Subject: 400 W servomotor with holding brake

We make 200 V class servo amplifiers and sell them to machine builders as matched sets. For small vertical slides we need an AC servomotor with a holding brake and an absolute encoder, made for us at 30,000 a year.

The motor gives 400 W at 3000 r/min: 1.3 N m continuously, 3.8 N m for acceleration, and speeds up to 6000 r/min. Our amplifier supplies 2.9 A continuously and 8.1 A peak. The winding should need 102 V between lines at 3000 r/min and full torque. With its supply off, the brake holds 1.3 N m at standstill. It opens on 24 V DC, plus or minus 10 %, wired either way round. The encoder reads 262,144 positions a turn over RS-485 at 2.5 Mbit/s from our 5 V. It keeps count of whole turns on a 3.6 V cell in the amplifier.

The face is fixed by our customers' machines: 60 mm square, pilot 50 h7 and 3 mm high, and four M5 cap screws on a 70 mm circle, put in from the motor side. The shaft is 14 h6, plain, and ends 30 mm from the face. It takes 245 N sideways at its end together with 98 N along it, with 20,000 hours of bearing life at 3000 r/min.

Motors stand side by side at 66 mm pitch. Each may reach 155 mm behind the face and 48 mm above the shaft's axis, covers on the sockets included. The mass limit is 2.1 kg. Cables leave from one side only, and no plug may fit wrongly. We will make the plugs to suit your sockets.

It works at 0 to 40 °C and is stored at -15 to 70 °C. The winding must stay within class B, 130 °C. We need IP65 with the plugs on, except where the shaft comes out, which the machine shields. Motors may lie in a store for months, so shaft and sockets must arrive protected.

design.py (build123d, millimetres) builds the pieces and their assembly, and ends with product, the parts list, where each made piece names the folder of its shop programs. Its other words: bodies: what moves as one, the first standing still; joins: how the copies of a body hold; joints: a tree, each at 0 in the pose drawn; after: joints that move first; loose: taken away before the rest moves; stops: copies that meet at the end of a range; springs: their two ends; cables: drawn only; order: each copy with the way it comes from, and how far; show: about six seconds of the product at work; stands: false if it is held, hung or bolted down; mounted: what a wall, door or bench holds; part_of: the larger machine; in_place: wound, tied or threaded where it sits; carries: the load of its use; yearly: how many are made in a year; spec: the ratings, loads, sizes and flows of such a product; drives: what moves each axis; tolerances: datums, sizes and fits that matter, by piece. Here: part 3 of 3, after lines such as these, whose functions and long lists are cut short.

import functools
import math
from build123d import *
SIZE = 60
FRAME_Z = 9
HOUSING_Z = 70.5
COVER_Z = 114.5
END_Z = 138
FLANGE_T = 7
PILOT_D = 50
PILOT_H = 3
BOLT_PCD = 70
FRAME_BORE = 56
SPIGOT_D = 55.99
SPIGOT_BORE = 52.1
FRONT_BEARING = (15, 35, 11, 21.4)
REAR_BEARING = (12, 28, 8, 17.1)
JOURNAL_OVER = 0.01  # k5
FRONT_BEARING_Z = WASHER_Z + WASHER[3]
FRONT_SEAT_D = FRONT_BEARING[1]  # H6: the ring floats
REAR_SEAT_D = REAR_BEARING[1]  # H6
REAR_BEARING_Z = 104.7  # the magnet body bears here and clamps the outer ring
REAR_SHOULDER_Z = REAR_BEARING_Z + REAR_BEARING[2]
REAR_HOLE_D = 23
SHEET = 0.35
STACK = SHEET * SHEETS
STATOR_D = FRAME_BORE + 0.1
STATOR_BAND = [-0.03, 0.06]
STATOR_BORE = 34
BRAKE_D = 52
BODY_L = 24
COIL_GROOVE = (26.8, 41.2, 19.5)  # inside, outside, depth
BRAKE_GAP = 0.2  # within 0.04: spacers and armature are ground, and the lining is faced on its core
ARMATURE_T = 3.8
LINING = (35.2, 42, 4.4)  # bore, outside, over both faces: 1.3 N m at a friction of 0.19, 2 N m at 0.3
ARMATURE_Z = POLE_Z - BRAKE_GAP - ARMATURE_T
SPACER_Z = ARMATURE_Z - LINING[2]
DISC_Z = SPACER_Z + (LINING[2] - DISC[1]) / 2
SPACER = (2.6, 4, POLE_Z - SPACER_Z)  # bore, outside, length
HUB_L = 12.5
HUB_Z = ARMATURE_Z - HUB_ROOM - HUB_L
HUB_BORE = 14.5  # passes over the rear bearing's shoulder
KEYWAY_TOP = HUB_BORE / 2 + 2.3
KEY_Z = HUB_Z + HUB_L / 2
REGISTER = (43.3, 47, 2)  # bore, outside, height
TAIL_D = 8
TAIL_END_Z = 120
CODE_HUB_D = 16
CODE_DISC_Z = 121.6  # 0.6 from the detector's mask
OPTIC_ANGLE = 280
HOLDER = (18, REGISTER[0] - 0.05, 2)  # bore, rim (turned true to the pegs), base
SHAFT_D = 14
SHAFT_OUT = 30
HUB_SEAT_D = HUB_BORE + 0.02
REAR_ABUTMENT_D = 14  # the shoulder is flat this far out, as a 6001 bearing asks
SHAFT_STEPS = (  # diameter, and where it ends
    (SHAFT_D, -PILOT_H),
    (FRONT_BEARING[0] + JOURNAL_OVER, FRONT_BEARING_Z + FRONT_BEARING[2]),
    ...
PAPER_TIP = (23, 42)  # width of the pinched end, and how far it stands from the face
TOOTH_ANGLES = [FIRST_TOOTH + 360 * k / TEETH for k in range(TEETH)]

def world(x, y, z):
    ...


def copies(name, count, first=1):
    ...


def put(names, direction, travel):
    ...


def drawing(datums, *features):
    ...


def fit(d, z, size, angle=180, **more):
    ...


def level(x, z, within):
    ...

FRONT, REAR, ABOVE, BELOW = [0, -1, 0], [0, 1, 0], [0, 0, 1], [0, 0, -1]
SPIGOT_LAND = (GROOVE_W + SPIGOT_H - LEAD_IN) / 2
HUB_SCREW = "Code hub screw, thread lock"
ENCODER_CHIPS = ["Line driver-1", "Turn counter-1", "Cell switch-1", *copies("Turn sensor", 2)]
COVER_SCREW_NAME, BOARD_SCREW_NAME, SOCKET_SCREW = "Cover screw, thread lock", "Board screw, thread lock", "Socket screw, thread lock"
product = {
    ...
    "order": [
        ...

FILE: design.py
        {"group": "brake socket", "steps": [{"put": ["Brake socket-1"]}, put(copies("Insert", 2, 5), BELOW, 10), put(copies("Power pin", 2), BELOW, 12)]},
        put("@brake socket", ABOVE, 10), put(copies(SOCKET_SCREW, 2), ABOVE, 15),
        {"group": "emitter", "steps": [{"put": ["Encoder holder-1"]}, put("Encoder LED-1", REAR, 15)]}, put("@emitter", REAR, 15),
        put("Code hub-1", REAR, 20), put(f"{HUB_SCREW}-1", REAR, 20),
        put("Code disc-1", REAR, 15), put("Turn magnet-1", REAR, 15),  # the disc is centred on its tracks here, with the shaft turning in its own bearings
        {"group": "board", "steps": [{"put": ["Encoder board-1"]}, put("Encoder detector-1", FRONT, 5), put(ENCODER_CHIPS, REAR, 5), put("Board header-1", REAR, 5)]},
        put("@board", REAR, 15), put(copies(BOARD_SCREW_NAME, 3), REAR, 20), put("Cover gasket-1", REAR, 25),
        put("Lead plug-1", ABOVE, 10),  # it already hangs on the cover's leads
        {"group": "cover", "steps": [
            {"group": "encoder socket", "steps": [{"put": ["Encoder socket-1"]}, put(copies("Insert", 2, 7), ABOVE, 10), put(copies("Signal pin", 9), BELOW, 12)]},
            {"put": ["Encoder cover-1"]}, put("@encoder socket", ABOVE, 10)]},
        put("@cover", REAR, 30), put(copies(COVER_SCREW_NAME, 4), REAR, 35),
        put("Label-1", [1, 0, 0], 10), put("Label-2", [-1, 0, 0], 10), put(["Power cap-1", "Brake cap-1", "Encoder cap-1"], ABOVE, 15),
        put("Shaft paper-1", FRONT, 35), {"put": ["Rubber band-1"], "in_place": "wound"},  # stretched on
    ],
    "show": [
        {"move": {"unwrap": SHAFT_OUT}, "seconds": 0.8},
        {"move": {"brake": BRAKE_GAP, "disc float": BRAKE_GAP / 2}, "seconds": 0.4},
        {"move": {"shaft": 1080}, "seconds": 2.2},
        {"move": {"shaft": 990}, "seconds": 0.6},
        {"move": {"shaft": 0}, "seconds": 1.8},
        {"move": {"brake": 0, "disc float": 0}, "seconds": 0.4},
    ],
    "tolerances": {
        "Flange": drawing([[PILOT_D / 2 + 2, 0, 0], [PILOT_D / 2, 0, -PILOT_H / 2]], fit(PILOT_D, -PILOT_H / 2, "h7"), fit(FRONT_SEAT_D, FLANGE_T / 2, "H6", position=0.03, ra=0.8),
                          fit(SPIGOT_D, FRAME_Z + SPIGOT_LAND, "h6", position=0.03)),
        "Stator frame": drawing([[SIZE / 2 - 1, 0, 0], [FRAME_BORE / 2, 0, STACK]], fit(FRAME_BORE, STACK, "H6", ra=1.6), fit(FRAME_BORE, SPIGOT_LAND, "H6", position=0.02),
                                level(SIZE / 2 - 1, HOUSING_Z - FRAME_Z, 0.05)),
        "Brake housing": drawing([[SIZE / 2 - 1, 0, 0], [SPIGOT_D / 2, 0, -SPIGOT_LAND]], fit(SPIGOT_D, -SPIGOT_LAND, "h6"), fit(SPIGOT_BORE, BODY_L, "H8", position=0.03),
                                 fit(REAR_SEAT_D, REAR_SHOULDER_Z - HOUSING_Z - 2, "H6", position=0.02, ra=0.8), fit(REGISTER[0], COVER_Z - HOUSING_Z + 1, "H7", position=0.04),
                                 level(REAR_HOLE_D / 2 + 1, REAR_SHOULDER_Z - HOUSING_Z, 0.05)),
        "Shaft": drawing([[REAR_ABUTMENT_D / 2 - 0.5, 0, REAR_BEARING_Z]], level(HUB_SEAT_D / 2 + 0.5, HUB_Z, 0.05),
                         fit(SHAFT_D, -SHAFT_OUT / 2, "h6", ra=0.8), fit(HUB_SEAT_D, KEY_Z, "h5"), fit(SHAFT_STEPS[-1][0], TAIL_END_Z - 2, "h5"),
                         *[fit(bearing[0] + JOURNAL_OVER, z + bearing[2] / 2, "h5", ra=0.4)  # k5 on the bearing's bore
                           for bearing, z in ((FRONT_BEARING, FRONT_BEARING_Z), (REAR_BEARING, REAR_BEARING_Z))]),
        "Stator lamination": drawing([], fit(STATOR_D, SHEET / 2, STATOR_BAND), fit(STATOR_BORE, SHEET / 2, "H10", TOOTH_ANGLES[0])),
        "Brake hub": drawing([[KEYWAY_TOP + 1, 0, 0]], fit(HUB_BORE, HUB_L / 2, "H6"), level(KEYWAY_TOP + 1, HUB_L, 0.1)),
        "Magnet body": drawing([[COIL_GROOVE[0] / 2 - 1, 0, 0]], fit(BRAKE_D, BODY_L / 2, "h8"), level(REAR_SEAT_D / 2 - 1, BODY_L, 0.05)),
        "Brake spacer": drawing([[SPACER[1] / 2 - 0.3, 0, 0]], level(SPACER[1] / 2 - 0.3, SPACER[2], 0.01)),
        "Armature": drawing([[LINING[0] / 2, 0, 0]], level(LINING[0] / 2, ARMATURE_T, 0.01)),
        "Brake lining": drawing([[LINING[0] / 2 + 1, 0, SPACER_Z - DISC_Z]], level(LINING[0] / 2 + 1, ARMATURE_Z - DISC_Z, 0.02)),
        "Encoder holder": drawing([], fit(HOLDER[1], HOLDER[2] / 2, "h8", OPTIC_ANGLE)),
        "Code hub": drawing([[CODE_HUB_D / 2 - 1, 0, 0], [TAIL_D / 2, 0, 2]], fit(TAIL_D, 2, "H6"), level(CODE_HUB_D / 2 - 1, CODE_DISC_Z - REAR_SHOULDER_Z, 0.03)),
    },
    "stands": False,
    "part_of": "servo axis of a machine",
    "mounted": ["Flange-1"],
    "carries": [{"on": ["Shaft-1"], "newtons": 245}],
    # 168 long without the shaft's paper; IP65 with the plugs on, and not at the shaft; -15 to 70 C in store, 0 to 40 C at work
    "spec": {
        "size": [SIZE, END_Z + PAPER_TIP[1], None], "grams": 2100, "volts": 102, "watts": 400, "ip": 65, "rpm": 6000, "celsius": [-15, 70],
        "mates": [["Flange-1", f"PCD {BOLT_PCD}"]],
        "loads": [{"on": "Shaft-1", "newtons": 245, "way": [0, 0, -1], "at": world(0, 0, -SHAFT_OUT)}, {"on": "Shaft-1", "newtons": 98, "way": REAR, "at": world(0, 0, -SHAFT_OUT)},
                  {"joint": "shaft", "newton_metres": 3.8}],
    },
}
